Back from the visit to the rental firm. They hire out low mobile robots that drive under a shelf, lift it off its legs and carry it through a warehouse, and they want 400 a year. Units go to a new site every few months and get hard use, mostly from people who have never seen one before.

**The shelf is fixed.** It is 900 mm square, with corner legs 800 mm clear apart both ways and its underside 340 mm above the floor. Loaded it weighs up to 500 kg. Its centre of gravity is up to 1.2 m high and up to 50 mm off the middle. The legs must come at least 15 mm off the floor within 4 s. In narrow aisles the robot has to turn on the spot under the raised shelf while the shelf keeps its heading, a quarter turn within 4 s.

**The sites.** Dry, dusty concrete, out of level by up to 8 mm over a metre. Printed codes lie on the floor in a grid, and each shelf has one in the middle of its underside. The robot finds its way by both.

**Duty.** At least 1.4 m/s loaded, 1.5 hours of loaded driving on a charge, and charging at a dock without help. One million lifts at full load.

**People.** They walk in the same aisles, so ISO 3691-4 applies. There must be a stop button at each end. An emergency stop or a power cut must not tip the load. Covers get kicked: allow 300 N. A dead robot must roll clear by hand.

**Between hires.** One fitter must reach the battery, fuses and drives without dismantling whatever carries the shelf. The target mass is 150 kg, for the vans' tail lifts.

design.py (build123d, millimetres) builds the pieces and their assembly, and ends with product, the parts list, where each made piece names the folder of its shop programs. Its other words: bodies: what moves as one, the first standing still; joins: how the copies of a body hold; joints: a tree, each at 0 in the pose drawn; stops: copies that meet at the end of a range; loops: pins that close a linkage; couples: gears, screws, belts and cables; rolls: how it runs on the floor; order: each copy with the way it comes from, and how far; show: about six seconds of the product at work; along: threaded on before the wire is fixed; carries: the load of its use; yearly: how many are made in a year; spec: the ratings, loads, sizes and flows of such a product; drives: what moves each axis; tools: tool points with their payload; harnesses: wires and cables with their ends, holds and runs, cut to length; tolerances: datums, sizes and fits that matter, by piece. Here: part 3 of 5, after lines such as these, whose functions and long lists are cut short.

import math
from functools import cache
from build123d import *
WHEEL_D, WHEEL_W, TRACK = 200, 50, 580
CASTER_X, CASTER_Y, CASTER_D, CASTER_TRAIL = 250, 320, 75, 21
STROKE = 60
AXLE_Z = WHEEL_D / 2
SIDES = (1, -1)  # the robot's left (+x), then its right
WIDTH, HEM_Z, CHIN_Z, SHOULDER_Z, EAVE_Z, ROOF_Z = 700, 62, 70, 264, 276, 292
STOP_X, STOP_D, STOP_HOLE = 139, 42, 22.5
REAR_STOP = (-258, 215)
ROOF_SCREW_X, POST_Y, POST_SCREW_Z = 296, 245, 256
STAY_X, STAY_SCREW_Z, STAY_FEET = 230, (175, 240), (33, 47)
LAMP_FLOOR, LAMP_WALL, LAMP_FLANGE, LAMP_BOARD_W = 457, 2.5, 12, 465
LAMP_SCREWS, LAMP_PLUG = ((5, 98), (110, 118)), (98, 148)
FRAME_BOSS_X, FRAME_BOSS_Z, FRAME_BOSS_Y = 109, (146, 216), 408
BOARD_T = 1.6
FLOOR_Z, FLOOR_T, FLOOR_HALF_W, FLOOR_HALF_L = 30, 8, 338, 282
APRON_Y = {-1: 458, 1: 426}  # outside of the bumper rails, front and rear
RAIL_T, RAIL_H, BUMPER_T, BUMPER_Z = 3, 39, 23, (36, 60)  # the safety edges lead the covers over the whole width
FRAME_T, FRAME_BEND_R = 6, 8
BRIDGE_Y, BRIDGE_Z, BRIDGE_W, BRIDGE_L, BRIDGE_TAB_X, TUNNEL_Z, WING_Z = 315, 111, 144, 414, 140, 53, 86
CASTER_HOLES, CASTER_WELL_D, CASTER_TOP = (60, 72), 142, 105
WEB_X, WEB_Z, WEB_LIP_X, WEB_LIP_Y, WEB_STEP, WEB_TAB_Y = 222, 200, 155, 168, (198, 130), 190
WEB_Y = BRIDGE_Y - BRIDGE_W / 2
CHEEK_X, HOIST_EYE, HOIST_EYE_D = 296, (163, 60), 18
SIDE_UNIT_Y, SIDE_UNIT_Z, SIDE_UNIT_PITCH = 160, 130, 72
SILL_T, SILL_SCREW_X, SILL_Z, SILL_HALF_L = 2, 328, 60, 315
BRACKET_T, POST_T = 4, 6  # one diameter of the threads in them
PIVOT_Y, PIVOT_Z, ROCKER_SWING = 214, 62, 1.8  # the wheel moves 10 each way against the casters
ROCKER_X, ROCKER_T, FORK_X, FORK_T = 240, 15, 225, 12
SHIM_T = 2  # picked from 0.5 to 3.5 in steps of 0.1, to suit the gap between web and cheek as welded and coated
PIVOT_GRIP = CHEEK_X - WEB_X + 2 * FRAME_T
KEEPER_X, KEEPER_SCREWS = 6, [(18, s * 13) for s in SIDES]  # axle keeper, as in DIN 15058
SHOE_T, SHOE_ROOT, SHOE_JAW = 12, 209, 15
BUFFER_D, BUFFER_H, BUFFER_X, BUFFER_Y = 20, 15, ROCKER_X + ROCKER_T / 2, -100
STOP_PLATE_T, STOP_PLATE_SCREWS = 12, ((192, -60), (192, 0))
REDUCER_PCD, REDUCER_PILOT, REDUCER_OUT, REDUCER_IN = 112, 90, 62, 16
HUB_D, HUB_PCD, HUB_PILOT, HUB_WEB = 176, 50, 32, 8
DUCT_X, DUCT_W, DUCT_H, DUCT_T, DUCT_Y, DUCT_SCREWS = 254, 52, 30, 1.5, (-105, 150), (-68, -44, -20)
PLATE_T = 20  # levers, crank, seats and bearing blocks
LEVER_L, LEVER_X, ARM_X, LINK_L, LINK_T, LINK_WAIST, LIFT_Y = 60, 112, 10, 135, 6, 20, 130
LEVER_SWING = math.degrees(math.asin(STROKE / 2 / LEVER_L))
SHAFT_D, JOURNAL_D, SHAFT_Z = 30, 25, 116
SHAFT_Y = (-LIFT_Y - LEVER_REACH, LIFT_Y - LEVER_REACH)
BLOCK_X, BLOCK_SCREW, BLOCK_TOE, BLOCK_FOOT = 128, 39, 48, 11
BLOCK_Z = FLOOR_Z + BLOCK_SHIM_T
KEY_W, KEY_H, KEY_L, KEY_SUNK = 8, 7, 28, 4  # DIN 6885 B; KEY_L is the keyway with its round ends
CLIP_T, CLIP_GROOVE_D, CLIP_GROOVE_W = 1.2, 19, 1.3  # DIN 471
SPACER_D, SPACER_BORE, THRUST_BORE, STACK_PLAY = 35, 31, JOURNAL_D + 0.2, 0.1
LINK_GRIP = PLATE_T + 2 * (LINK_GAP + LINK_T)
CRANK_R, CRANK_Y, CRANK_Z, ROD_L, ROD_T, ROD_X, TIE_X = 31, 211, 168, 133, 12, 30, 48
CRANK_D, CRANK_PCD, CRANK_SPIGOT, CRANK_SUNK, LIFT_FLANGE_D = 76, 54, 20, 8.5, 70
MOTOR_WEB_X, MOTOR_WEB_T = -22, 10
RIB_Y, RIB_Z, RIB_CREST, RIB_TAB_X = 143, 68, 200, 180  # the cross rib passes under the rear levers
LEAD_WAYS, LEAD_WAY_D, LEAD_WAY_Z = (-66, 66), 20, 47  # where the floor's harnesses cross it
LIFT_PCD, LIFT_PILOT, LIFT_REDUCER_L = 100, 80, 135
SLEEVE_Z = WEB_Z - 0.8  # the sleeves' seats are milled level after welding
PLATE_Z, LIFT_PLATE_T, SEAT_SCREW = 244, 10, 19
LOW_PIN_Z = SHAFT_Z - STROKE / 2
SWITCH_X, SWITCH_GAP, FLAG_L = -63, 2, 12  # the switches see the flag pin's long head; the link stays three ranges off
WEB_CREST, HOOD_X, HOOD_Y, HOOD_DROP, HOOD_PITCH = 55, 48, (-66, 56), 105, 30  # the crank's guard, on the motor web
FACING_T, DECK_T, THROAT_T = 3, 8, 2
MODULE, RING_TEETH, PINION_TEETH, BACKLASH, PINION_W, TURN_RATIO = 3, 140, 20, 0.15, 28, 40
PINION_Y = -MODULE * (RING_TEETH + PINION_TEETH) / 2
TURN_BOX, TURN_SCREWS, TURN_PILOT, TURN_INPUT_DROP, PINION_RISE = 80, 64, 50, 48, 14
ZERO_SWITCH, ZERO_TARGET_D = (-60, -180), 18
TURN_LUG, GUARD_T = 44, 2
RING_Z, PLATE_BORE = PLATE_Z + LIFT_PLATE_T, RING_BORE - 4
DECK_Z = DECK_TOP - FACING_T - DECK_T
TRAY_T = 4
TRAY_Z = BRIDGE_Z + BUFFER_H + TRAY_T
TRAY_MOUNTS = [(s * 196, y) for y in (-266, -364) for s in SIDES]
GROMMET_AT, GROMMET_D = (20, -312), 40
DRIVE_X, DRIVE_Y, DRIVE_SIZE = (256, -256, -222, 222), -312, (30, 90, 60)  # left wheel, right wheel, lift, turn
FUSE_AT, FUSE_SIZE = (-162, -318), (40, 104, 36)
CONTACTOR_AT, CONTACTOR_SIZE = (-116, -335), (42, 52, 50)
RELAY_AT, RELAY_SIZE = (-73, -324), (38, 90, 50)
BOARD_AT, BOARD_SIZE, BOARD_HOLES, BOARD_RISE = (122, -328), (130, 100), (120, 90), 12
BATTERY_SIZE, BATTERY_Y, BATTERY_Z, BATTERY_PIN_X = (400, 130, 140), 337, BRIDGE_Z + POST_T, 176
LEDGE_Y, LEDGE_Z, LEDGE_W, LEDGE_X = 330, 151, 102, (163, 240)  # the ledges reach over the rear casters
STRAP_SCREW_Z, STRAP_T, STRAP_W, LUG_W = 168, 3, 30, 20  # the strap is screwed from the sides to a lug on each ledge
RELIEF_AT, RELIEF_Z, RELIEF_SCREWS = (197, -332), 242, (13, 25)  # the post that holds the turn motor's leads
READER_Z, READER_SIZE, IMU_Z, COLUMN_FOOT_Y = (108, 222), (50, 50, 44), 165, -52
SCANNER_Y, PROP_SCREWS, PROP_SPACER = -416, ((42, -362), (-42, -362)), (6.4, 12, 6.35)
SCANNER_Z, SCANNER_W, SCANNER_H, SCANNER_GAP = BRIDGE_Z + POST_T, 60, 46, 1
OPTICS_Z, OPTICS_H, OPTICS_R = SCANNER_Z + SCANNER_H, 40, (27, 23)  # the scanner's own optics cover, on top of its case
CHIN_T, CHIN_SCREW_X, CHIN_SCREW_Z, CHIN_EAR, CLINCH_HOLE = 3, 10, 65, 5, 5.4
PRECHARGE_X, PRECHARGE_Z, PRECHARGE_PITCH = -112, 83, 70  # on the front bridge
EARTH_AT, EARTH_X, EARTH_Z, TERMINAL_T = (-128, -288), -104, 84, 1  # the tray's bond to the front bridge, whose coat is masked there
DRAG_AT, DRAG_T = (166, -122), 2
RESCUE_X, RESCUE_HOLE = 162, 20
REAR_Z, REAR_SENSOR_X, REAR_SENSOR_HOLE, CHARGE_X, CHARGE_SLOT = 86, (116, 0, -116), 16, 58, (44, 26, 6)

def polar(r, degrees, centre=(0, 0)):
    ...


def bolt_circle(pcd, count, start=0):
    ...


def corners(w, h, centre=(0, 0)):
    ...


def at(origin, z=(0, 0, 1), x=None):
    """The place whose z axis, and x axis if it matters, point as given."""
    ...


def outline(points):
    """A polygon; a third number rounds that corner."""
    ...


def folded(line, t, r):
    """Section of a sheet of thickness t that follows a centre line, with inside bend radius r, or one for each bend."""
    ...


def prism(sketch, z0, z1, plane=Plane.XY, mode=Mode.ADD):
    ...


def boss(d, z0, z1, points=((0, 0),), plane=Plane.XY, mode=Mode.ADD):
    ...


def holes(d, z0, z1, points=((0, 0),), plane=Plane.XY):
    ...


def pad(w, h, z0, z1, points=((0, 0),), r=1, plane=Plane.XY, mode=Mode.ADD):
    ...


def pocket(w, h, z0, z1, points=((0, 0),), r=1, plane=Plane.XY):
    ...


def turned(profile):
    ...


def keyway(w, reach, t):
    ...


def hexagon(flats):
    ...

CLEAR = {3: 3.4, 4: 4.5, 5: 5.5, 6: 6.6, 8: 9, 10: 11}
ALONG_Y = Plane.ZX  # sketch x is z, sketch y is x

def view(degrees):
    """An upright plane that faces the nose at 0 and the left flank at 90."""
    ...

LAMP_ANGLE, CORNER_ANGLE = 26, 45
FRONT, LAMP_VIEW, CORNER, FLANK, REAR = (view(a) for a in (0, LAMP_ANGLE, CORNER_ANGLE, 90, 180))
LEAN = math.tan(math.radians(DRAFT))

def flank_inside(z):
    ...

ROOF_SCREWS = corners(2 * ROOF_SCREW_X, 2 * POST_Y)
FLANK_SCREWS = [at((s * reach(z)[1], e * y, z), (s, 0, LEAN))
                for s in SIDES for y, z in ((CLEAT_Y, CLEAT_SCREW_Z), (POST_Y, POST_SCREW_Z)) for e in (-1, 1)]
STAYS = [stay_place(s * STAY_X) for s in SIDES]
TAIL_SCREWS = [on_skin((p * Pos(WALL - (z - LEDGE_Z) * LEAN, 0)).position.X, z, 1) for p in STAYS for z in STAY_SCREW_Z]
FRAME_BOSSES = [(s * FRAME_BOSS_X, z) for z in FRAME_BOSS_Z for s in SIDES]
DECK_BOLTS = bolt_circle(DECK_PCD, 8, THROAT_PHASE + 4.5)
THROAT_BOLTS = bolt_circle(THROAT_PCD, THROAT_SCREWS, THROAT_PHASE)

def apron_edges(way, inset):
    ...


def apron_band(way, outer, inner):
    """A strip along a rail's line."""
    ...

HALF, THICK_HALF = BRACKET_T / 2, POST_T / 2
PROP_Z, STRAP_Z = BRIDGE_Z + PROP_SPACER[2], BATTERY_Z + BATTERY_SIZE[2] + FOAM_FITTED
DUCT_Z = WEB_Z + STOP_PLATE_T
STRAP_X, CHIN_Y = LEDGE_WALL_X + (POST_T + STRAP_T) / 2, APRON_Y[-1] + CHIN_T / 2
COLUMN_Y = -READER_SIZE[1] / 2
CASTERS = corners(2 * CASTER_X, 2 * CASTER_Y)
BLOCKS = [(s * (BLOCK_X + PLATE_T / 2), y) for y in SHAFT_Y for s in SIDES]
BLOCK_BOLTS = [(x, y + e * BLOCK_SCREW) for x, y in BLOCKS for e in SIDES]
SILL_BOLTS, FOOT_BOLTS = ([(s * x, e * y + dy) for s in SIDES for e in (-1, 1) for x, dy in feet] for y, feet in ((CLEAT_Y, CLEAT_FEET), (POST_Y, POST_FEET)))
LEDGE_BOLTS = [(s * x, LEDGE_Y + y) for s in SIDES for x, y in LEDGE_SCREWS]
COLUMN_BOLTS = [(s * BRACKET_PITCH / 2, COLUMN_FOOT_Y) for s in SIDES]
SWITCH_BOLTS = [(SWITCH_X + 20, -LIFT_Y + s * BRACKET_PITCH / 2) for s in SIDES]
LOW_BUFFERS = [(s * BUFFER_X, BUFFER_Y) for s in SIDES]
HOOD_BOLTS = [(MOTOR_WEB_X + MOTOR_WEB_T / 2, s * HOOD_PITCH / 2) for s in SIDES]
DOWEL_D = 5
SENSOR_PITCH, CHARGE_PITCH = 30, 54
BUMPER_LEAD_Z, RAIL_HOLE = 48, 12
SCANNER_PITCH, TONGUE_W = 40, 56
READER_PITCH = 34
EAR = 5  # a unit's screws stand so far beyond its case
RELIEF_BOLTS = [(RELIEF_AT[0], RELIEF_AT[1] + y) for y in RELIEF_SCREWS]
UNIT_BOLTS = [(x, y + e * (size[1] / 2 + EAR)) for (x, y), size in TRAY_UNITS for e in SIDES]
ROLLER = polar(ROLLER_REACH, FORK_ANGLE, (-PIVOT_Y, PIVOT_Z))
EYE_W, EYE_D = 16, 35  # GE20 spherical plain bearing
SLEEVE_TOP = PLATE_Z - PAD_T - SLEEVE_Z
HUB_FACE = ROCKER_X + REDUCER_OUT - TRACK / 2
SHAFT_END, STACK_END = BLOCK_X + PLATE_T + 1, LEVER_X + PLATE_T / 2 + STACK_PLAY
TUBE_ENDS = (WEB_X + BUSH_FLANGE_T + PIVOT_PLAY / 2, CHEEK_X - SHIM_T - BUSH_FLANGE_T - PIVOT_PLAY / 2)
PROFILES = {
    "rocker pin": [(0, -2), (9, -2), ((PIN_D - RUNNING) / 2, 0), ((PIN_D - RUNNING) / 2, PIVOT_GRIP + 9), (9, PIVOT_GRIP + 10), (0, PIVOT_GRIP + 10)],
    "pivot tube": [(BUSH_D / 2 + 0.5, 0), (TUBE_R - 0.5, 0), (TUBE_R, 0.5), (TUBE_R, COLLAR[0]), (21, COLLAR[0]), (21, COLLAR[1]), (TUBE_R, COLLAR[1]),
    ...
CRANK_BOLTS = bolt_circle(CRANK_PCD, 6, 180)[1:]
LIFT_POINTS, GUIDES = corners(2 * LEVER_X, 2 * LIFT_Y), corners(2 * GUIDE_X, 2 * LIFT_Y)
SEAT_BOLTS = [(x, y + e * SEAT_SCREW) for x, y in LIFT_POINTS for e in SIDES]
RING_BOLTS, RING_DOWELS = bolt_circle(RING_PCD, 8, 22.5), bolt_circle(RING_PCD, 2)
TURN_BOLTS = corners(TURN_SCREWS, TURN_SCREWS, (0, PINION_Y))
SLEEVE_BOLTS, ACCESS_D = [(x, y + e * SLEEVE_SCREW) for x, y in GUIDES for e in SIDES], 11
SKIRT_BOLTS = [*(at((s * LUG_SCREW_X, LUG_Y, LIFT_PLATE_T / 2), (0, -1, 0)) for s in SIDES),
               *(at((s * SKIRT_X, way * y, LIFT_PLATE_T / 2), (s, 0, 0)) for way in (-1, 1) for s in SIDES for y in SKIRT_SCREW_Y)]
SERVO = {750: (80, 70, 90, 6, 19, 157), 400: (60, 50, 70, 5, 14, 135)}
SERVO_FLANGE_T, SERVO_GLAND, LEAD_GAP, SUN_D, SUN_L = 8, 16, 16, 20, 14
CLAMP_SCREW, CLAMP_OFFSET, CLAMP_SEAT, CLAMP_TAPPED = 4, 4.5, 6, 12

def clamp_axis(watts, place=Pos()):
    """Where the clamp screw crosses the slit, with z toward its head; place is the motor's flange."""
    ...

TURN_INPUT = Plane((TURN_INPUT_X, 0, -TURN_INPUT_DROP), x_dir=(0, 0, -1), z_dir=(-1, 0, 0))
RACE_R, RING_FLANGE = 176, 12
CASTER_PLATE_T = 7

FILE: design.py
@cache
def make_caster_fork():
    axle = (CASTER_TRAIL, CASTER_D / 2)
    with BuildPart() as p:
        boss(30, 90, 99)
        boss(68, 80, 90.95)
        prism(outline([(-26, 80), (CASTER_TRAIL - 8, 22, 12), (CASTER_TRAIL + 16, 22, 12), (30, 80)]), -5.9, 5.9, Plane.YZ)
        holes(15.1, -6, 6, [axle], Plane.YZ)
    return p.part


@cache
def make_caster_wheels():
    half = [(0, 28), (9, 28), (9, 24), (27, 24), (28, 28), (CASTER_D / 2, 28, 3), (CASTER_D / 2, 6, 3), (7.5, 6)]
    with BuildPart() as p:
        turned(half + [(q[0], -q[1], *q[2:]) for q in half[::-1]])
    return p.part


@cache
def make_buffer():
    """Rubber bobbin with an M6 stud below and an M6 socket on top."""
    with BuildPart() as p:
        boss(BUFFER_D, 0, BUFFER_H)
        boss(6, -6, 0)
        holes(6, BUFFER_H - 7, BUFFER_H)
    return p.part


@cache
def make_stop_buffer():
    """Solid polyurethane on a steel disc with an M6 stud."""
    with BuildPart() as p:
        boss(BUFFER_D, 0, BUFFER_H)
        boss(6, -6, 0)
    return p.part


@cache
def make_bumper(way):
    with BuildPart() as p:
        prism(apron_band(way, -BUMPER_T, 0), *BUMPER_Z)
        inside = Wire(apron_edges(way, 0))
        fillet([e for z in BUMPER_Z for e in p.edges().filter_by_position(Axis.Z, z, z) if inside.distance_to(e @ 0.5 - Vector(0, 0, z)) > BUMPER_T - 1], 6)
        boss(9, -2, 6, plane=Plane(bumper_socket(way)))
    return p.part


def bumper_socket(way):
    return at((0, way * APRON_Y[way], BUMPER_LEAD_Z), (0, -way, 0))


# ================================================================ bought electrics
EAR_T = 3
SOCKET_H = 3
# Sockets on top of the tray's units: x, y and the plug. Their rows run along x.
DRIVE_SOCKETS = {"supply": (0, 36, "Powerpole"), "bus": (0, 20, "Micro-Fit 2x4"), "torque": (0, 4, "Micro-Fit 2x2"), "encoder": (0, -12, "Micro-Fit 2x4"),
                 "motor": (0, -33, "Mega-Fit 2x3")}
FUSE_SOCKETS = {"battery": (0, 42, "XT90"), "logic": (-10, 20, "XT30"), "turn": (10, 20, "Powerpole"), "lift": (-10, -2, "Powerpole"), "left": (10, -2, "Powerpole"),
                "right": (-10, -22, "Powerpole"), "precharge": (10, -22, "XT30"), "contactor": (0, -42, "XT90")}
RELAY_SOCKETS = {"rear": (-10, 34, "Micro-Fit 2x2"), "control": (-9, 12, "Micro-Fit 2x4"), "torque": (10, 34, "Micro-Fit 2x3"), "bumper": (10, -6, "Micro-Fit 2x2"),
                 "stop": (-10, -34, "Micro-Fit 2x2"), "scanner": (11, -22, "Micro-Fit 2x1"), "precharge": (11, -37, "Micro-Fit 2x1")}
SOCKET_SIZE = {"Mega-Fit 2x3": (22, 16), "XT90": (24, 13), "Powerpole": (18, 11), "XT30": (13, 8), "Micro-Fit 2x1": (7, 10), "Micro-Fit 2x2": (10, 10),
               "Micro-Fit 2x3": (13, 10), "Micro-Fit 2x4": (16, 10), "SB50": (40, 20)}
CONTACTOR_SOCKETS = {"main": (6, -12, "XT90"), "coil": (8, 14, "Micro-Fit 2x2")}


def socket(plug, point, z, plane=Plane.XY):
    w, h = SOCKET_SIZE[plug]
    pad(w, h, z, z + SOCKET_H, [point], plane=plane)
    pocket(w - 2, h - 2, z - 8, z + SOCKET_H, [point], 0.3, plane)
    pad(w - 5, 1.5, z - 8, z + SOCKET_H - 1, [point], 0.3, plane)  # row of contacts


def unit_case(size, sockets=()):
    """A case with a screw ear at each end."""
    w, length, h = size
    pad(w, length + 4 * EAR, 0, EAR_T, r=3)
    pad(w, length, EAR_T, h, r=2)
    holes(CLEAR[4], 0, EAR_T, [(0, s * (length / 2 + EAR)) for s in SIDES])
    for x, y, plug in sockets:
        socket(plug, (x, y), h)


@cache
def make_servo_drive():
    w, length, h = DRIVE_SIZE
    with BuildPart() as p:
        unit_case(DRIVE_SIZE, DRIVE_SOCKETS.values())
        pocket(6, 5, EAR_T, h, [(w / 2, y) for y in range(-36, 37, 9)])  # cooling ribs
    return p.part


@cache
def make_fuse_block():
    with BuildPart() as p:
        unit_case(FUSE_SIZE, FUSE_SOCKETS.values())
    return p.part


@cache
def make_contactor():
    with BuildPart() as p:
        unit_case(CONTACTOR_SIZE, CONTACTOR_SOCKETS.values())
    return p.part


@cache
def make_safety_relay():
    with BuildPart() as p:
        unit_case(RELAY_SIZE, RELAY_SOCKETS.values())
    return p.part


SIDE_UNIT_SIZE = (54, SIDE_UNIT_PITCH - 2 * EAR, 34)
SIDE_LEAD_X, SIDE_LEAD_H = 14, 22
PRECHARGE_SIZE = (26, PRECHARGE_PITCH - 2 * EAR, 26)
PRECHARGE_LEAD = (PRECHARGE_SIZE[1] / 2 + 1, 18)


def side_unit(leads):
    """A unit on a web's outside; its leads leave upward."""
    unit_case(SIDE_UNIT_SIZE)
    boss(9, 0, SIDE_UNIT_PITCH / 2, [(SIDE_LEAD_H, s * SIDE_LEAD_X) for s in leads], ALONG_Y)


@cache
def make_converter():
    with BuildPart() as p:
        side_unit(SIDES)
        pocket(3, 80, SIDE_UNIT_SIZE[2] - 5, SIDE_UNIT_SIZE[2], [(x, 0) for x in range(-21, 22, 6)])
    return p.part


@cache
def make_radio():
    with BuildPart() as p:
        side_unit([-1])
        boss(8, 0, 130, [(SIDE_LEAD_H + 4, 20)], ALONG_Y)  # aerial
    return p.part


@cache
def make_speaker():
    with BuildPart() as p:
        side_unit([-1])
        holes(4, SIDE_UNIT_SIZE[2] - 3, SIDE_UNIT_SIZE[2], [(0, 0), *bolt_circle(18, 6), *bolt_circle(36, 12)])
    return p.part


@cache
def make_precharge_unit():
    """Its leads leave at +y."""
    with BuildPart() as p:
        unit_case(PRECHARGE_SIZE)
        boss(9, 0, PRECHARGE_LEAD[0], [(PRECHARGE_LEAD[1], 0)], ALONG_Y)
    return p.part


@cache
def make_drag_strap():
    """Trails on the ground through an opening of the floor; +x points rearward from its screw."""
    top = FLOOR_Z + DRAG_T / 2
    with BuildPart() as p:
        prism(folded(((-10, top), (17, top), (30, 6), (60, DRAG_T / 2)), DRAG_T, 6), -10, 10, Plane.XZ)
        holes(CLEAR[6], FLOOR_Z, FLOOR_Z + DRAG_T)
    return p.part


BATTERY_SOCKETS = {"main": (-1, 72, "SB50"), "data": (1, 112, "Micro-Fit 2x3"), "charge": (1, 62, "XT90")}  # side, height and plug

def battery_socket(name):
    """On an end face, ahead of the strap."""
    side, z, _ = BATTERY_SOCKETS[name]
    return at((side * BATTERY_SIZE[0] / 2, -40, z), (side, 0, 0), (0, 0, 1))


@cache
def make_battery():
    w, depth, h = BATTERY_SIZE
    with BuildPart() as p:
        pad(w, depth, 0, h, r=14)
        fillet(p.edges().filter_by(Plane.XY), 6)
        pocket(90, 24, h - 20, h, [(s * 110, 30) for s in SIDES], 8)  # hand grips
        holes(DOWEL_D + 0.3, 0, 12, [(s * BATTERY_PIN_X, LEDGE_Y - BATTERY_Y) for s in SIDES])  # off the centre line: it seats one way only
        for name, (*_, plug) in BATTERY_SOCKETS.items():
            socket(plug, (0, 0), 0, Plane(battery_socket(name)))
    return p.part


@cache
def make_code_reader():
    """Camera with its ring light, looking to +z; the lead leaves toward -y."""
    w, depth, h = READER_SIZE
    with BuildPart() as p:
        pad(w, depth, -h / 2, h / 2, r=3)
        holes(42, h / 2 - 3, h / 2)
        boss(18, h / 2 - 3, h / 2)
        boss(4, h / 2 - 3, h / 2 - 1, bolt_circle(32, 8))
        boss(10, 0, depth / 2 + 8, plane=FRONT)
        holes(4, depth / 2 - 8, depth / 2, [(s * READER_PITCH / 2, 0) for s in SIDES], FRONT)
    return p.part


IMU_SIZE = (36, READER_PITCH - 2 * EAR, 16)


@cache
def make_inertial_unit():
    with BuildPart() as p:
        unit_case(IMU_SIZE)
    return p.part


@cache
def make_scanner():
    with BuildPart() as p:
        pad(SCANNER_W, SCANNER_W, 0, SCANNER_H, r=4)
        turned([(0, SCANNER_H), (OPTICS_R[0], SCANNER_H), (OPTICS_R[1], SCANNER_H + OPTICS_H, 4), (0, SCANNER_H + OPTICS_H)])
        boss(9, 0, 34, [(24, 0)], ALONG_Y)
        holes(4, 0, 8, [(s * SCANNER_PITCH / 2, 0) for s in SIDES])
    return p.part


REAR_GLAND = 10


@cache
def make_rear_sensor():
    with BuildPart() as p:
        unit_case((20, SENSOR_PITCH - 2 * EAR, 26))
        boss(13, 26, 33)
        boss(9, -REAR_GLAND, 0)
    return p.part


@cache
def make_rescue_socket():
    """M12 socket, IEC 61076-2-101, A-coded; it stands just inside the tail."""
    with BuildPart() as p:
        unit_case((20, SENSOR_PITCH - 2 * EAR, 20))
        boss(15, 20, 31)
        holes(11, 23, 31)
        boss(8, 23, 30)
        holes(1.2, 24, 30, bolt_circle(5, 4, 45))
        boss(9, -REAR_GLAND, 0)
    return p.part


@cache
def make_charge_contact():
    with BuildPart() as p:
        unit_case((22, CHARGE_PITCH - 2 * EAR, 34))
        pad(38, 20, 34, 46, r=4, plane=Plane.XY.rotated((0, 0, 90)))
        boss(11, -REAR_GLAND, 0)
    return p.part


SWITCH_L = 40


@cache
def make_proximity_switch():
    """M12 x 1 barrel; the sensing face is at z = 0 and the lead leaves at -z."""
    with BuildPart() as p:
        boss(12, 6 - SWITCH_L, 0)
        boss(9, -SWITCH_L, 6 - SWITCH_L)
    return p.part


@cache
def make_grommet(d, t, lip):
    r = d / 2
    with BuildPart() as p:
        turned([(r - 3, -2, 1), (r + lip, -2), (r + lip, 0), (r, 0), (r, t), (r + lip, t), (r + lip, t + 2), (r - 3, t + 2, 1)])
    return p.part


MOUNT_H = 5


@cache
def make_tie_mount():
    """The bundle lies along x, and the tie passes under the bridge."""
    with BuildPart() as p:
        pad(13, 13, 0, 1.5)
        pad(10, 5, 1.5, MOUNT_H)
        pocket(5, 8, 1.5, 3.5, r=0.2)
    return p.part


# ================================================================ panel controls
BARREL_L, STOP_PLUG = 34, "Micro-Fit 2x2"


@cache
def make_button():
    with BuildPart() as p:
        with BuildSketch():
            SlotOverall(36, 23)
        extrude(amount=2.5)
        chamfer(p.edges().group_by(Axis.Z)[-1], 1)
        boss(19, -BARREL_L, 0)
        holes(17, -3, 2.5)
    return p.part


@cache
def make_button_cap():
    with BuildPart() as p:
        turned([(0, -3), (8.5, -3), (8.5, 3.5, 1.5), (0, 3.5)])
    return p.part


@cache
def make_stop_switch():
    with BuildPart() as p:
        boss(30, 0, 3)
        boss(22, -BARREL_L, 0)
        holes(14, -8, 3)
        socket(STOP_PLUG, (0, 0), BARREL_L, Plane.YX)
    return p.part


@cache
def make_stop_knob():
    with BuildPart() as p:
        turned([(0, -8), (7, -8), (7, 7), (STOP_D / 2, 7), (STOP_D / 2, 13, 3), (8, 15), (0, 15)])
        with BuildSketch(Plane.XY.offset(13)):
            for a in (0, 120, 240):
                SlotArc(Edge.make_three_point_arc(*(polar(13, a + b) for b in (0, 35, 70))), 3.5)
        extrude(amount=2, mode=Mode.SUBTRACT)  # grooves for the twist release
    return p.part


@cache
def make_ring_nut(d):
    with BuildPart() as p:
        boss(d + 6, 0, 4)
        holes(2, 0, 4, bolt_circle(d + 6.5, 8))
        holes(d, 0, 4)
    return p.part


# ================================================================ standard parts
CAP_HEAD = {3: 5.5, 4: 7, 5: 8.5, 6: 10, 8: 13, 10: 16}
BUTTON_HEAD = {3: 5.7, 4: 7.6, 5: 9.5, 6: 10.5, 8: 14}
KEY_SIZE = {3: 2, 4: 2.5, 5: 3, 6: 4, 8: 5, 10: 6}


@cache
def make_screw(name):
    standard, size = name.split()
    d, length = (float(v) for v in size.lstrip("M").split("x"))
    r = d / 2
    if standard == "ISO4762":
        head = [(r, 0), (CAP_HEAD[d] / 2, 0), (CAP_HEAD[d] / 2, 0.9 * d), (CAP_HEAD[d] * 0.45, d), (0, d)]
    elif standard == "ISO7380":
        head = [(r, 0), (BUTTON_HEAD[d] / 2, 0), (BUTTON_HEAD[d] / 2, 0.08 * d), (BUTTON_HEAD[d] * 0.4, 0.33 * d), (0.42 * d, 0.55 * d), (0, 0.55 * d)]
    elif standard == "ISO10642":
        head = [(r, -0.62 * d), (1.12 * d, 0), (0, 0)]
    elif standard == "TAPPING":
        head = [(r, 0), (0.95 * d, 0), (0.95 * d, 0.48 * d), (0.62 * d, 0.83 * d), (0, 0.83 * d)]
    else:
        head = [(r, 0), (0, 0)]
    tip = [(0.1 * d, -length), (r, 0.8 * d - length)] if standard == "TAPPING" else [(r - 0.4, -length), (r, 0.4 - length)]
    with BuildPart() as p:
        turned([(0, -length), *tip, *head])
        prism(hexagon(KEY_SIZE.get(d, r)), head[-1][1] - 0.4 * d, head[-1][1], mode=Mode.SUBTRACT)
    return p.part


@cache
def make_nut(d, flats, h, insert=0):
    with BuildPart() as p:
        prism(hexagon(flats), 0, h)
        boss(flats - 1, 0, h + insert)
        holes(d, 0, h + insert)
    return p.part


@cache
def make_clinch_nut():
    with BuildPart() as p:
        boss(7.9, 0, 2)
        boss(CLINCH_HOLE, -0.9, 0)
        holes(4, -1, 2)
    return p.part


@cache
def make_dowel():
    with BuildPart() as p:
        boss(DOWEL_D, 0, 16)
        chamfer(p.edges().filter_by(GeomType.CIRCLE), 0.5)
    return p.part


@cache
def make_key():
    with BuildPart() as p:
        Box(KEY_L - KEY_W, KEY_W, KEY_H, align=(Align.CENTER, Align.CENTER, Align.MIN))
    return p.part


@cache
def make_circlip():
    with BuildPart() as p:
        boss(23.5, 0, CLIP_T, [(-0.4, 0)])
        boss(5, 0, CLIP_T, [(11.3, s * 3.6) for s in SIDES])
        holes(CLIP_GROOVE_D, 0, CLIP_T)
        holes(2, 0, CLIP_T, [(11.5, s * 3.6) for s in SIDES])
        keyway(2.6, 15, CLIP_T)
    return p.part


# ================================================================ places of the copies
X, Y, Z, RIGHT, AHEAD, DOWN = (1, 0, 0), (0, 1, 0), (0, 0, 1), (-1, 0, 0), (0, -1, 0), (0, 0, -1)


def across(x, y, z, degrees=0):
    """A place whose z axis is the product's x; its x axis points rearward and turns up by the angle."""
    return at((x, y, z), X, (0, *polar(1, degrees)))


def on_top(points, z):
    return [Pos(*q, z) for q in points]


def on_each(places, points, z, turn=Rot()):
    return [place * Pos(*q, z) * turn for place in places for q in points]


ON_PAINT = Pos(0, 0, 0.1)  # room for the covers' primer and paint
FLIP, QUARTER, ABOUT = Rot(180, 0, 0), Rot(0, 0, 90), (Rot(), Rot(0, 0, 180))

# The lift at rest: the crank stands a little past its lower dead centre.
ARM_PINS = [polar(LEVER_L, 90 - LEVER_SWING, (y, SHAFT_Z)) for y in SHAFT_Y]
SPAN = math.dist(ARM_PINS[1], (CRANK_Y, CRANK_Z))
CRANK_ANGLE = math.degrees(math.atan2(CRANK_Z - ARM_PINS[1][1], CRANK_Y - ARM_PINS[1][0]) - math.acos((ROD_L ** 2 - SPAN ** 2 - CRANK_R ** 2) / (2 * SPAN * CRANK_R)))
CRANK_PIN = polar(CRANK_R, CRANK_ANGLE, (CRANK_Y, CRANK_Z))
ROD_ANGLE = math.degrees(math.atan2(CRANK_PIN[1] - ARM_PINS[1][1], CRANK_PIN[0] - ARM_PINS[1][0]))

REDUCERS = [at((s * ROCKER_X, 0, AXLE_Z), (s, 0, 0), Z) for s in SIDES]  # both ports look up
WHEEL_INPUTS = [p * Pos(0, 0, -REDUCER_IN) for p in REDUCERS]
WHEEL_SERVOS = [p * turn for p, turn in zip(WHEEL_INPUTS, ABOUT)]  # all leads leave forward
WHEELS = [p * Pos(0, 0, TRACK / 2 - ROCKER_X) for p in REDUCERS]
# Pivots, casters and shoes are counted front left, front right, rear left, rear right.
BOGIE_ENDS = [(s, e) for e in (-1, 1) for s in SIDES]
PIVOTS = [at((s * (WEB_X - FRAME_T), e * PIVOT_Y, PIVOT_Z), (s, 0, 0), (0, -e, 0)) for s, e in BOGIE_ENDS]
TUBES = [at((s * TUBE_ENDS[0], e * PIVOT_Y, PIVOT_Z), (s, 0, 0)) for s, e in BOGIE_ENDS]
CHEEKS = [at((s * (CHEEK_X + FRAME_T / 2) - e * FRAME_T / 2, 0, 0), (e, 0, 0), (0, e, 0)) for s, e in BOGIE_ENDS]
SHOES = [at((s * CASTER_X, e * CASTER_Y, CASTER_TOP + SHOE_T * (s == e)), (0, 0, -s * e), (s, 0, 0)) for s, e in BOGIE_ENDS]
ROLLERS = [at((s * ROCKER_X, *ROLLER), (-s, 0, 0)) for s in SIDES]
RIB = at((0, RIB_Y + FRAME_T, 0), AHEAD, X)
SHAFTS = [across(0, y, SHAFT_Z, -LEVER_SWING) for y in SHAFT_Y]
LEVERS = [p * Pos(0, 0, x - PLATE_T / 2) * Rot(0, 0, turn) for p in SHAFTS for x, turn in ((LEVER_X, 0), (-LEVER_X, 0), (ARM_X, 90))]
SHAFT_BEARINGS = [across(x, y, SHAFT_Z) for x, y in BLOCKS]
LINK_PINS = [at((x - math.copysign(LINK_GRIP / 2, x), y, LOW_PIN_Z + h), (math.copysign(1, x), 0, 0)) for h in (0, LINK_L) for x, y in LIFT_POINTS]
EYES = [across(ROD_X, *CRANK_PIN), across(ROD_X, *ARM_PINS[1]), across(TIE_X, *ARM_PINS[1]), across(TIE_X, *ARM_PINS[0])]
TIE_PIN_ENDS = [at((ARM_X - PLATE_T / 2, *q), RIGHT) for q in ARM_PINS]
LIFT_REDUCER = across(MOTOR_WEB_X, CRANK_Y, CRANK_Z)
CRANK = across(0, CRANK_Y, CRANK_Z, CRANK_ANGLE + 180)
HOOD = Pos(0, CRANK_Y, CRANK_Z + WEB_CREST)
TURN_REDUCER = Pos(0, PINION_Y, PLATE_Z)
PINION_TURN = Rot(0, 0, 180 / PINION_TEETH)
SMALL_SERVOS = [LIFT_REDUCER * Pos(0, 0, -LIFT_REDUCER_L), TURN_REDUCER * TURN_INPUT.location]
CLAMPS = [(watts, clamp_axis(watts, p)) for watts, places in ((750, WHEEL_INPUTS), (400, SMALL_SERVOS)) for p in places]
SWITCHES = [*(at((LINK_GRIP / 2 + FLAG_L + SWITCH_GAP - LEVER_X, -LIFT_Y, LOW_PIN_Z + h), (-1, 0, 0)) for h in (0, STROKE)), Pos(*ZERO_SWITCH, RING_Z + 3)]
SIDE_UNITS = [at((s * (CHEEK_X + FRAME_T), e * SIDE_UNIT_Y, SIDE_UNIT_Z), (s, 0, 0)) for s, e in ((-1, -1), (1, -1), (1, 1))]
READERS = [Pos(0, 0, READER_Z[0]) * Rot(0, 180, 0), Pos(0, 0, READER_Z[1])]
IMU = at((0, COLUMN_Y - BRACKET_T, IMU_Z), (0, -1, 0), Z)
REAR_SENSORS = [at((x, BRIDGE_Y + BRIDGE_W / 2, REAR_Z), Y, Z) for x in REAR_SENSOR_X]
CHARGE_CONTACTS = [at((s * CHARGE_X, BRIDGE_Y + BRIDGE_W / 2, REAR_Z), Y, Z) for s in SIDES]
RESCUE = at((RESCUE_X, BRIDGE_Y + BRIDGE_W / 2, REAR_Z), Y, Z)
PRECHARGE = at((PRECHARGE_X, -BRIDGE_Y - BRIDGE_W / 2, PRECHARGE_Z), AHEAD, Z)
EARTHS = [at((*EARTH_AT, TRAY_Z), Z, Y), at((EARTH_X, -WEB_Y, EARTH_Z), Y, Z)]  # the bond leaves along x
LAMP_BOARDS = [view(s * LAMP_ANGLE).offset(LAMP_BOARD_W).location for s in SIDES]
DRIVES = [Pos(x, DRIVE_Y, TRAY_Z) for x in DRIVE_X]
BATTERY = Pos(0, BATTERY_Y, BATTERY_Z)
SCANNER = Pos(0, SCANNER_Y, SCANNER_Z)
BOARD_Z = TRAY_Z - TRAY_T + BOARD_RISE
EARS = lambda pitch: [(0, s * pitch / 2) for s in SIDES]

BUSHES = [*(across(x - PLATE_T / 2, y, LOW_PIN_Z + h) for h in (0, LINK_L) for x, y in LIFT_POINTS),
          *on_top(GUIDES, SLEEVE_Z + SLEEVE_TOP - PLATE_T), *on_top(GUIDES, SLEEVE_Z + PROFILES["guide sleeve"][0][1])]  # all pressed in flush
CIRCLIPS = [*on_each(LINK_PINS, [(0, 0)], LINK_GRIP), *on_each([EYES[0], *EYES[2:]], [(0, 0)], EYE_W / 2 + STACK_PLAY)]
THRUST_RINGS = [at((s * STACK_END, y, SHAFT_Z), (s, 0, 0)) for y in SHAFT_Y for s in SIDES]
STOP_BUFFERS = [*on_top(LOW_BUFFERS, FLOOR_Z), *(at((s * BUFFER_X, 0, WEB_Z), DOWN) for s in SIDES)]
DOWELS = [*on_top(BLOCKS, FLOOR_Z - FLOOR_T), *on_top([(s * BATTERY_PIN_X, LEDGE_Y) for s in SIDES], BRIDGE_Z), *on_top(RING_DOWELS, RING_Z - 6)]
SWITCH_NUTS = [*(across(SWITCH_X + BRACKET_T, -LIFT_Y, LOW_PIN_Z + h) for h in (0, STROKE)), at((*ZERO_SWITCH, PLATE_Z), DOWN)]
ROD_WASHER, POST_WASHER, PINION_WASHER, FLANK_WASHER = (20.1, 28, 2), (8.4, 16, 1.6), (8.4, 24, 2), (6.4, 12, 1.6)
PIVOT_SHIM, ROLLER_WASHER, TIE_PIN_WASHER = (20.1, 28, SHIM_T), (10.5, 20, 2), (10.5, 28, 4)
FLANK_WASHERS = [p * ON_PAINT for p in FLANK_SCREWS[:2] + FLANK_SCREWS[4:6]]
CASTER_BOLTS = [q for centre in CASTERS for q in corners(*CASTER_HOLES, centre)]
PINION_TOP = PLATE_Z + PINION_RISE + PINION_W

# Each kind of screw: its standard and its places. Those in metal without a lock nut go in with medium threadlocker.
SCREWS = {
    "Caster screw": ("ISO4762 M8x16", [at((*q, CASTER_TOP - CASTER_PLATE_T), DOWN) for q in CASTER_BOLTS]),
    "Keeper screw": ("ISO4762 M6x10", on_each(PIVOTS, KEEPER_SCREWS, PIVOT_GRIP + BRACKET_T)),
    "Wheel reducer screw": ("ISO4762 M8x25", on_each(REDUCERS, bolt_circle(REDUCER_PCD, 8, 22.5), ROCKER_T)),
    "Wheel motor screw": ("ISO4762 M6x16", on_each(WHEEL_SERVOS, bolt_circle(SERVO[750][2], 4, 45), -SERVO_FLANGE_T, FLIP)),
    "Hub screw": ("ISO4762 M5x16", on_each(WHEELS, bolt_circle(HUB_PCD, 8), HUB_FACE + HUB_WEB)),
    "Stop plate screw": ("ISO4762 M6x20", on_top([(s * x, y) for s in SIDES for x, y in STOP_PLATE_SCREWS], DUCT_Z)),
    "Channel screw": ("ISO7380 M5x8", on_top([(s * DUCT_X, y) for s in SIDES for y in DUCT_SCREWS], DUCT_Z + DUCT_T)),
    "Block screw": ("ISO4762 M8x20", on_top(BLOCK_BOLTS, BLOCK_Z + BLOCK_FOOT)),
    "Set screw": ("ISO4026 M6x8", [p * at((0.02 - SHAFT_D / 2 - 8, 0, PLATE_T / 2), (-1, 0, 0)) for p in LEVERS]),
    "Tie pin screw, thread lock": ("ISO4762 M10x16", [p * Pos(0, 0, TIE_PIN_WASHER[2]) for p in TIE_PIN_ENDS]),  # at 30 N m
    "Crank screw": ("ISO4762 M8x25", on_each([CRANK], CRANK_BOLTS, PLATE_T - CRANK_SUNK)),  # 12.9, at 40 N m: the flange grips with 490 N m
    "Lift reducer screw": ("ISO4762 M10x25", on_each([LIFT_REDUCER], bolt_circle(LIFT_PCD, 4, 45), MOTOR_WEB_T)),
    "Motor screw": ("ISO4762 M5x16", on_each(SMALL_SERVOS, bolt_circle(SERVO[400][2], 4, 45), -SERVO_FLANGE_T, FLIP)),
    "Clamp screw": ("ISO4762 M4x16", [p * Pos(0, 0, CLAMP_SEAT) for _, p in CLAMPS]),  # 12.9, at 4.5 N m
    "Sleeve screw": ("ISO7380 M5x16", on_top(SLEEVE_BOLTS, SLEEVE_Z + 8)),
    "Post screw": ("ISO7380 M8x16", on_top(GUIDES, RING_Z + POST_WASHER[2])),
    "Seat screw": ("ISO10642 M8x20", on_top(SEAT_BOLTS, RING_Z - 0.04)),
    "Ring screw": ("ISO4762 M8x20", on_top(RING_BOLTS, RING_Z + RING_FLANGE)),
    "Turn reducer screw": ("ISO7380 M6x20", on_top(TURN_BOLTS, RING_Z)),
    "Pinion screw": ("ISO7380 M8x16", [Pos(0, PINION_Y, PINION_TOP + PINION_WASHER[2])]),
    "Guard screw": ("ISO7380 M4x8", on_each([HOOD], HOOD_BOLTS, GUARD_T)),
    "Skirt screw": ("ISO7380 M4x8", [Pos(0, 0, PLATE_Z) * p * Pos(0, 0, GUARD_T) for p in SKIRT_BOLTS]),
    "Deck screw": ("ISO10642 M8x20", on_top(DECK_BOLTS, DECK_Z + DECK_T - 0.04)),
    "Throat screw": ("ISO10642 M4x8", on_top(THROAT_BOLTS, DECK_Z + DECK_T + THROAT_T)),
    "Sill screw": ("ISO4762 M6x16", on_top(SILL_BOLTS, FLOOR_Z + SILL_T + POST_T)),
    "Foot screw": ("ISO4762 M6x12", [*on_top(FOOT_BOLTS, FLOOR_Z + POST_T), *on_each(STAYS, [(-x, 0) for x in STAY_FEET], POST_T)]),
    "Ledge screw": ("ISO10642 M6x12", on_top(LEDGE_BOLTS, BATTERY_Z - 0.03)),
    "Bracket screw": ("ISO4762 M6x10", on_top(COLUMN_BOLTS + SWITCH_BOLTS, FLOOR_Z + BRACKET_T)),
    "Prop screw": ("ISO4762 M6x20", on_top(PROP_SCREWS, PROP_Z + BRACKET_T)),
    "Nose screw": ("ISO7380 M4x10", [at((s * CHIN_SCREW_X, -APRON_Y[-1] - CHIN_T, CHIN_SCREW_Z), AHEAD) for s in SIDES]),
    "Earth screw": ("ISO7380 M5x8", on_each(EARTHS, [(0, 0)], TERMINAL_T)),
    "Drag screw": ("ISO7380 M6x10", [Pos(*DRAG_AT, FLOOR_Z + DRAG_T)]),
    "Cable post screw": ("ISO4762 M4x8", on_top(RELIEF_BOLTS, TRAY_Z + BRACKET_T)),
    "Tray screw": ("ISO7380 M6x10", on_top(TRAY_MOUNTS, TRAY_Z)),
    "Strap screw": ("ISO7380 M5x8", [at((s * (STRAP_X + STRAP_T / 2), LEDGE_Y, STRAP_SCREW_Z), (s, 0, 0)) for s in SIDES]),
    "Unit screw": ("ISO4762 M4x8", [*on_top(UNIT_BOLTS, TRAY_Z + EAR_T), *on_each(SIDE_UNITS, EARS(SIDE_UNIT_PITCH), EAR_T), *on_each([PRECHARGE], EARS(PRECHARGE_PITCH), EAR_T)]),
    "Sensor screw": ("ISO4762 M4x8", [*(at((s * READER_PITCH / 2, COLUMN_Y - BRACKET_T, z), (0, -1, 0)) for z in READER_Z for s in SIDES),
                                      *on_each([IMU], EARS(READER_PITCH), EAR_T), *on_each([*REAR_SENSORS, RESCUE], EARS(SENSOR_PITCH), EAR_T),
                                      *on_each(CHARGE_CONTACTS, EARS(CHARGE_PITCH), EAR_T)]),
    "Scanner screw": ("ISO4762 M4x16", on_each([SCANNER * QUARTER], EARS(SCANNER_PITCH), -POST_T - CHIN_T, FLIP)),
    "Board screw": ("ISO7380 M3x6", on_top(corners(*BOARD_HOLES, BOARD_AT), BOARD_Z + BOARD_T)),
    "Lamp screw": ("TAPPING 2.9x9.5", [p * Pos(s * x, y, BOARD_T) for s, p in zip(SIDES, LAMP_BOARDS) for x, y in LAMP_SCREWS]),
    "Window screw": ("TAPPING 4.2x16", [at((x, POST_T - FRAME_BOSS_Y, z), Y) for x, z in FRAME_BOSSES]),
    "Flank screw": ("ISO7380 M6x12", on_each(FLANK_WASHERS, [(0, 0)], FLANK_WASHER[2])),
    "Cover screw": ("ISO7380 M4x10", [p * ON_PAINT for p in FLANK_SCREWS[2:4] + FLANK_SCREWS[6:] + TAIL_SCREWS + on_top(ROOF_SCREWS, ROOF_Z)]),
}


def screws(name):
    standard, places = SCREWS[name]
    return [p * make_screw(standard) for p in places]


def ids(name, *span):
    """Names of copies: ids("Bush", 3) is one, ids("Bush", 3, 6) four."""
    return [f"{name}-{k}" for k in range(span[0], span[-1] + 1)]


def every(name):
    return ids(name, 1, len(SCREWS[name][1]))


# ================================================================ wiring
# Rails; no fuse is larger than its wire bears
#   48 V      battery (slow 40 A fuse inside, AWG8) -> fuse block; about 12 A driving loaded, 39 A with both wheels at their rating, 111 A for a second
#   48 V drv  fuse block -> contactor -> four ways with slow fuses: wheel drives 20 A on AWG10 (18 A rated, 54 A for a second),
#             lift and turn drives 10 A on AWG14 (9 A rated)
#   24 V      fuse block's direct way (5 A) -> converter, 5 A -> main board, fused 2 A: lamps, buttons, sensors, radio, speaker, safety relay
#   24 V drv  from the same converter, fused 3 A on the main board: the drives' logic, encoders and brakes, 2 A; it stays on through a stop
#   3.3 V     regulator on the main board, 0.15 A
#   standby   from the battery's own management, a few mA, also when the pack is off: only the first button
#   rescue    24 V 1 A from a hand-held battery at the socket in the tail, fused 2 A on the main board
# Each motor and its brake hang on their servo drive by a motor cable with a frame core, and its absolute encoder by a screened cable.
# All screens end on a pin of their plugs. The drives' cases and the board's screen pad are screwed to the tray, which is bonded to the frame
# across its rubber mounts; a drag strap leads static to the ground.
# CAN is one screened line: right wheel, lift, main board, turntable, left wheel; both wheel drives have their terminator switched in.
# Code readers, inertial unit and battery answer on RS-485 at 115 kbit/s. Switches, rear sensors and the scanner's warning are the board's inputs.
# Two 24 V outputs pick the scanner's long or short field. The scanner stops the robot unless just one is high, and the short field's line
# also holds both wheel drives to 0.3 m/s. The scanner looks out through the window's open slot, and both fields end at 70 degrees each way.
# The first button switches the battery on and off, the second resets the safety relay, and the third opens the wheel brakes of a stopped
# robot so that it can be pushed. On a dead robot the rescue socket opens these two brakes with no electronics in the way; the lift's stays shut.
# The charge contacts are dead until a charger's voltage on them wakes the battery, even a flat one.
# Scanner, stop buttons and bumpers open the safety relay without the controller: after a braking ramp of 0.8 m/s2 it takes the drives' torque
# off on two channels, and the brakes close. Stop buttons and bumpers also drop the contactor, whose mirror contact it watches, and need the
# reset button; a scanner stop leaves the contactor closed and clears by itself. Before the contactor closes, the safety relay switches the
# precharge unit in for 0.5 s: 22 ohm fill the drives' 4 mF with 2.3 A at most, to within 0.2 V.
def in_channel(side, dx, y, d):
    return f"Cable channel-{SIDES.index(side) + 1}", at((side * (DUCT_X + dx), y, DUCT_Z + DUCT_T), Z, Y), d


def on_floor(x, y, d):
    return "Floor-1", at((x, y, FLOOR_Z), Z, Y), d


def on_tray(x, y, along, d):
    return "Electrics tray-1", at((x, y, TRAY_Z), Z, along), d


# Lanes in the two channels: side, offset across and along, and the bundle's diameter.
LANES = {"battery": (-1, -16, 0, 13), "lift": (-1, -1, 0, 9.2), "lift encoder": (-1, 9, 15, 4.6), "stop": (-1, 17, 0, 4), "data": (1, -12, 0, 5.5)}
STATIONS = {"rear": 127, "middle": 15, "front": -97}

# Tie mounts: the copy each sticks on, its place, and the bundle's diameter.
MOUNTS = {
    **{f"{side} {what}": (f"Side web-{k}", at((s * (WEB_X - FRAME_T), y, AXLE_Z + dz), (-s, 0, 0), (0, 1, -0.7)), d)
       for k, (s, side) in enumerate(zip(SIDES, ("left", "right")), 1) for what, y, dz, d in (("motor", -156, 32, 12.7), ("encoder", -174, 18, 4.6))},
    **{f"{name} {station}": in_channel(side, dx, y + dy, d) for name, (side, dx, dy, d) in LANES.items() for station, y in STATIONS.items()},
    "data tray": on_tray(197, -288, Y, 6.5),
    "centre rear": on_floor(0, -120, 6.8), "centre front": on_floor(0, -215, 8), "charge": on_floor(30, 222, 11.6),
    "charge top": ("Rear bridge-1", at((135, WEB_Y + 21, BRIDGE_Z), Z, X), 11.6),
    **{f"sensors {k}": on_floor(LEAD_WAYS[1], y, 6.1) for k, y in enumerate((222, 100, 0, -110, -215), 1)},
    **{f"bumper {k}": on_floor(x, y, 3.4) for k, (x, y) in enumerate(((-60, 222), (-72, 100), (-86, 0), (-86, -100), (-80, -200)), 1)},
    "bumper 6": ("Front bridge-1", at((-30, -BRIDGE_Y + 44, BRIDGE_Z - FRAME_T), DOWN, X), 4),
    "supply right": on_tray(-40, -270, X, 11.8), "supply middle": on_tray(50, -262, X, 11.8), "supply left": on_tray(160, -258, X, 11.8),
    "torque middle": on_tray(68, -271, X, 3.5), "torque left": on_tray(142, -271, X, 3.5),
    "loom inner": on_tray(-22, -285, X, 7.9), "loom outer": on_tray(-112, -258, X, 7), "zero": on_tray(-20, -257, X, 3.5), "zero board": on_tray(45, -285, Y, 3.5), "logic": on_tray(-195, -305, Y, 5.2),
    **{f"{side} {what}": (f"Servo drive-{k}", at((s * 263, DRIVE_Y + DRIVE_SIZE[1] / 2, z), Y, (s, 0, rise)), d)
       for k, (s, side) in enumerate(zip(SIDES, ("left", "right")), 1) for what, z, rise, d in (("lamp", 145, 0, 3.4), ("riser", 180, 1, 12.7))},
    **{f"turn {what}": ("Cable post-1", at((RELIEF_AT[0], RELIEF_AT[1] + e * HALF, RELIEF_Z), (0, e, 0), (1, 0, rise)), d)
       for what, e, rise, d in (("motor", -1, 0, 9.2), ("encoder", 1, -0.3, 4.6))},
    "stop post": ("Cover post-4", at((POST_T + 0.03 - flank_inside(REAR_STOP[1]), POST_Y, REAR_STOP[1]), (1, 0, -LEAN), Y), 4),
    "buttons": ("Nose bracket-1", at((FRAME_BOSS_X, POST_T - FRAME_BOSS_Y, 192), Y, X), 5.9),
}
BREAKOUTS = {"right fork": (-188, -268, 205), "left fork": (180, -294, 205)}  # the looms part here for two drives


def point(place, *local):
    return tuple((place * Pos(*local)).position)


def end(copy, by, place, **more):
    """A wire end whose wires leave along the place's z axis."""
    p = Plane(place)
    return {"on": copy, "by": by, "at": tuple(p.origin), "out": tuple(p.z_dir), "row": tuple(p.x_dir), **more}


def top_plug(copy, where, size, spec):
    x, y, plug = spec
    return end(copy, plug, Pos(where[0] + x, where[1] + y, TRAY_Z + size[2] + SOCKET_H), keyed="marked with the name of its socket")


def drive_plug(n, name):
    return top_plug(f"Servo drive-{n}", (DRIVE_X[n - 1], DRIVE_Y), DRIVE_SIZE, DRIVE_SOCKETS[name])


def fuse_plug(name):
    return top_plug("Fuse block-1", FUSE_AT, FUSE_SIZE, FUSE_SOCKETS[name])


def relay_plug(name):
    return top_plug("Safety relay-1", RELAY_AT, RELAY_SIZE, RELAY_SOCKETS[name])


def contactor_plug(name):
    return top_plug("Contactor-1", CONTACTOR_AT, CONTACTOR_SIZE, CONTACTOR_SOCKETS[name])


def battery_plug(name):
    return end("Battery-1", BATTERY_SOCKETS[name][2], BATTERY * battery_socket(name) * Pos(0, 0, SOCKET_H), after="Strap screw-2")


def earth_ring(copy, place):
    p = Plane(place)
    return end(copy, "ring M5", at(p.origin, p.x_dir, tuple(p.z_dir)))


def board_plug(ref, board="Main board-1"):
    return {"board": board, "ref": ref}


def servo_lead(copy, place, watts, side):
    return end(copy, "lead", place * at((side * LEAD_GAP / 2, SERVO[watts][0] / 2 + 6, -SERVO_GLAND), Y))


def side_lead(copy, k, side):
    return end(copy, "lead", SIDE_UNITS[k] * at((side * SIDE_LEAD_X, SIDE_UNIT_PITCH / 2, SIDE_LEAD_H), Y))


def back_lead(copy, place, depth, by="lead", **more):
    return end(copy, by, place * Pos(0, 0, -depth) * FLIP, **more)


def harness(name, after, ends, runs, wires=(), cables=()):
    used = [step for run in runs for step in run if isinstance(step, str)]
    holds = {key: {"tie": f"Tie mount-{k}", "at": point(p, 0, 0, MOUNT_H + d / 2), "along": tuple(Plane(p).x_dir)}
             for k, (key, (_, p, d)) in enumerate(MOUNTS.items(), 1) if key in used} | {key: {"at": p, "along": Z} for key, p in BREAKOUTS.items() if key in used}
    return {"name": name, "after": after, "ends": ends, "holds": holds, "runs": [{"via": run, "cover": "braid"} for run in runs], "wires": list(wires), "cables": list(cables)}


def supply(a, b, size, amps, net="+48V"):
    return [[net, f"{a}.1", f"{b}.1", f"{size} silicone red", amps], ["0V", f"{a}.2", f"{b}.2", f"{size} silicone black", amps]]


def motor_harnesses(name, after, n, copy, place, watts, side, power, encoder):
    size, amps = ("AWG12", 19) if watts == 750 else ("AWG16", 10)
    cores = [("U", "red", size, amps), ("V", "yellow", size, amps), ("W", "blue", size, amps), ("BRAKE+", "brown", "AWG16", 0.5), ("BRAKE-", "white", "AWG16", 0.5),
             ("PE", "green-yellow", size, 0)]
    signals = zip(("+5V", "0V", "CLOCK+", "CLOCK-", "DATA+", "DATA-", "SCREEN"), ("red", "black", "green", "yellow", "blue", "white", "drain"))
    return [harness(f"{name} motor", after, {"m": servo_lead(copy, place, watts, side), "d": drive_plug(n, "motor")}, [["m", *power, "d"]],
                    [[net, f"m.{k}", f"d.{k}", f"{awg} silicone {colour}", a] for k, (net, colour, awg, a) in enumerate(cores, 1)]),
            harness(f"{name} encoder", after, {"m": servo_lead(copy, place, watts, -side), "d": drive_plug(n, "encoder")}, [["m", *encoder, "d"]],
                    cables=[{"kind": "3x2x0.08 screened robot cable", "d": 4, "from": "m", "to": "d", "cores": [[net, str(k), str(k), colour, 0.1] for k, (net, colour) in enumerate(signals, 1)]}])]


# The main board's sockets: the units on each, and their nets in the order of the pins.
BUS, NODE = ("DRIVE_24V", "GND", "CANH", "CANL", "SCREEN"), ("+24V", "GND", "RS485A", "RS485B")
WHEEL_ONLY = ("BRAKE_OPEN", "RESCUE_0V", "FIELD_SHORT")
SOCKETS = {
    "J1": {"converter": ("VIN", "GND"), "drive": BUS, "relay": ("+24V", "GND", "SAFE", "RESET"), "lamp": ("+24V", "LAMP_R"), "wheel": WHEEL_ONLY},
    "J2": {"drive": BUS, "lamp": ("+24V", "LAMP_L"), "wheel": WHEEL_ONLY},
    "J3": {"button1": ("+24V", "POWER", "BUTTON_LAMP", "STANDBY"), "button2": ("+24V", "RESET", "BUTTON_LAMP"), "button3": ("+24V", "RELEASE", "BUTTON_LAMP")},
    "J4": {"scanner": ("+24V", "GND", "SCAN_SLOW", "FIELD_LONG", "FIELD_SHORT")},
    "J5": {"floor": NODE, "shelf": NODE, "imu": NODE, "low": ("+24V", "GND", "LIFT_LOW"), "high": ("+24V", "GND", "LIFT_HIGH")},
    "J6": {f"sensor{k}": ("+24V", "GND", f"REAR{k}") for k in (1, 2, 3)} | {"rescue": ("RESCUE", "RESCUE_0V")},
    "J7": {"radio": ("+24V", "GND", "TX", "RX"), "pack": ("RS485A", "RS485B", "GND", "POWER", "STANDBY"), "speaker": ("+24V", "GND", "VOICE")},
    "J8": {"switch": ("+24V", "GND", "DECK_ZERO")},
}
# M8 sockets, IEC 61076-2-104: supply on contact 1, 0 V on 3, signals on 4 and 2.
CONTACTS = {**dict.fromkeys(SOCKETS["J6"], (1, 3, 4)), **dict.fromkeys(("floor", "shelf"), (1, 3, 2, 4)), "wheel": (6, 7, 8)}
WIRE_COLOUR = {"+24V": "brown", "DRIVE_24V": "brown", "VIN": "red", "GND": "blue"}
PAIRS = {BUS[2:]: ("2x0.14 screened twisted pair, 120 ohm", 3), NODE[2:]: ("2x0.14 twisted pair", 2.2)}


def twisted_pair(nets, a, a_pins, b, b_pins):
    kind, d = PAIRS[nets]
    return {"kind": kind, "d": d, "from": a, "to": b, "cores": [[net, str(j), str(k), colour, 0.05] for net, j, k, colour in zip(nets, a_pins, b_pins, ("yellow", "green", "drain"))]}


def board_wires(ref, wires=(), cables=()):
    """Wires and data pairs from a socket of the main board to its units, followed by the others of that harness."""
    single, paired, first = [], [], 1
    for unit, nets in SOCKETS[ref].items():
        pins, contacts = dict(zip(nets, range(first, first + len(nets)))), dict(zip(nets, CONTACTS.get(unit, range(1, len(nets) + 1))))
        size, amps = {"converter": ("AWG20", 3.5), "drive": ("AWG24", 1), "rescue": ("AWG24", 1), "wheel": ("AWG24", 0.5)}.get(unit, ("AWG24", 0.2))
        pair = next((p for p in PAIRS if p[0] in nets), ())
        single += [[net, f"b.{pins[net]}", f"{unit}.{contacts[net]}", f"{size} flex {WIRE_COLOUR.get(net, 'white')}", amps] for net in nets if net not in pair]
        paired += [twisted_pair(pair, "b", map(pins.get, pair), unit, map(contacts.get, pair))] if pair else []
        first += len(nets)
    return [*single, *wires], [*paired, *cables]


def stop_wires(name):
    return [[f"{name}_{net}", f"r.{k}", f"s.{k}", "AWG24 orange", 0.05] for k, net in enumerate(("11", "12", "21", "22"), 1)]


def rising(dx, dy):
    """The way up from the front bridge's tunnel through the tray's grommet."""
    return [(GROMMET_AT[0] + dx, GROMMET_AT[1] + dy, z) for z in (85, 140)]


BUS_ON = [[net, f"drive.{k}", f"wheel.{k}", f"AWG24 flex {WIRE_COLOUR[net]}", 0.6] for k, net in enumerate(BUS[:2], 1)]
CAN_ON = [twisted_pair(BUS[2:], "drive", (3, 4, 5), "wheel", (3, 4, 5))]
COIL = [[net, f"relay.{k + 4}", f"coil.{k}", f"AWG24 flex {colour}", 0.1]
        for k, (net, colour) in enumerate((("COIL+", "red"), ("COIL-", "black"), ("MIRROR1", "grey"), ("MIRROR2", "grey")), 1)]
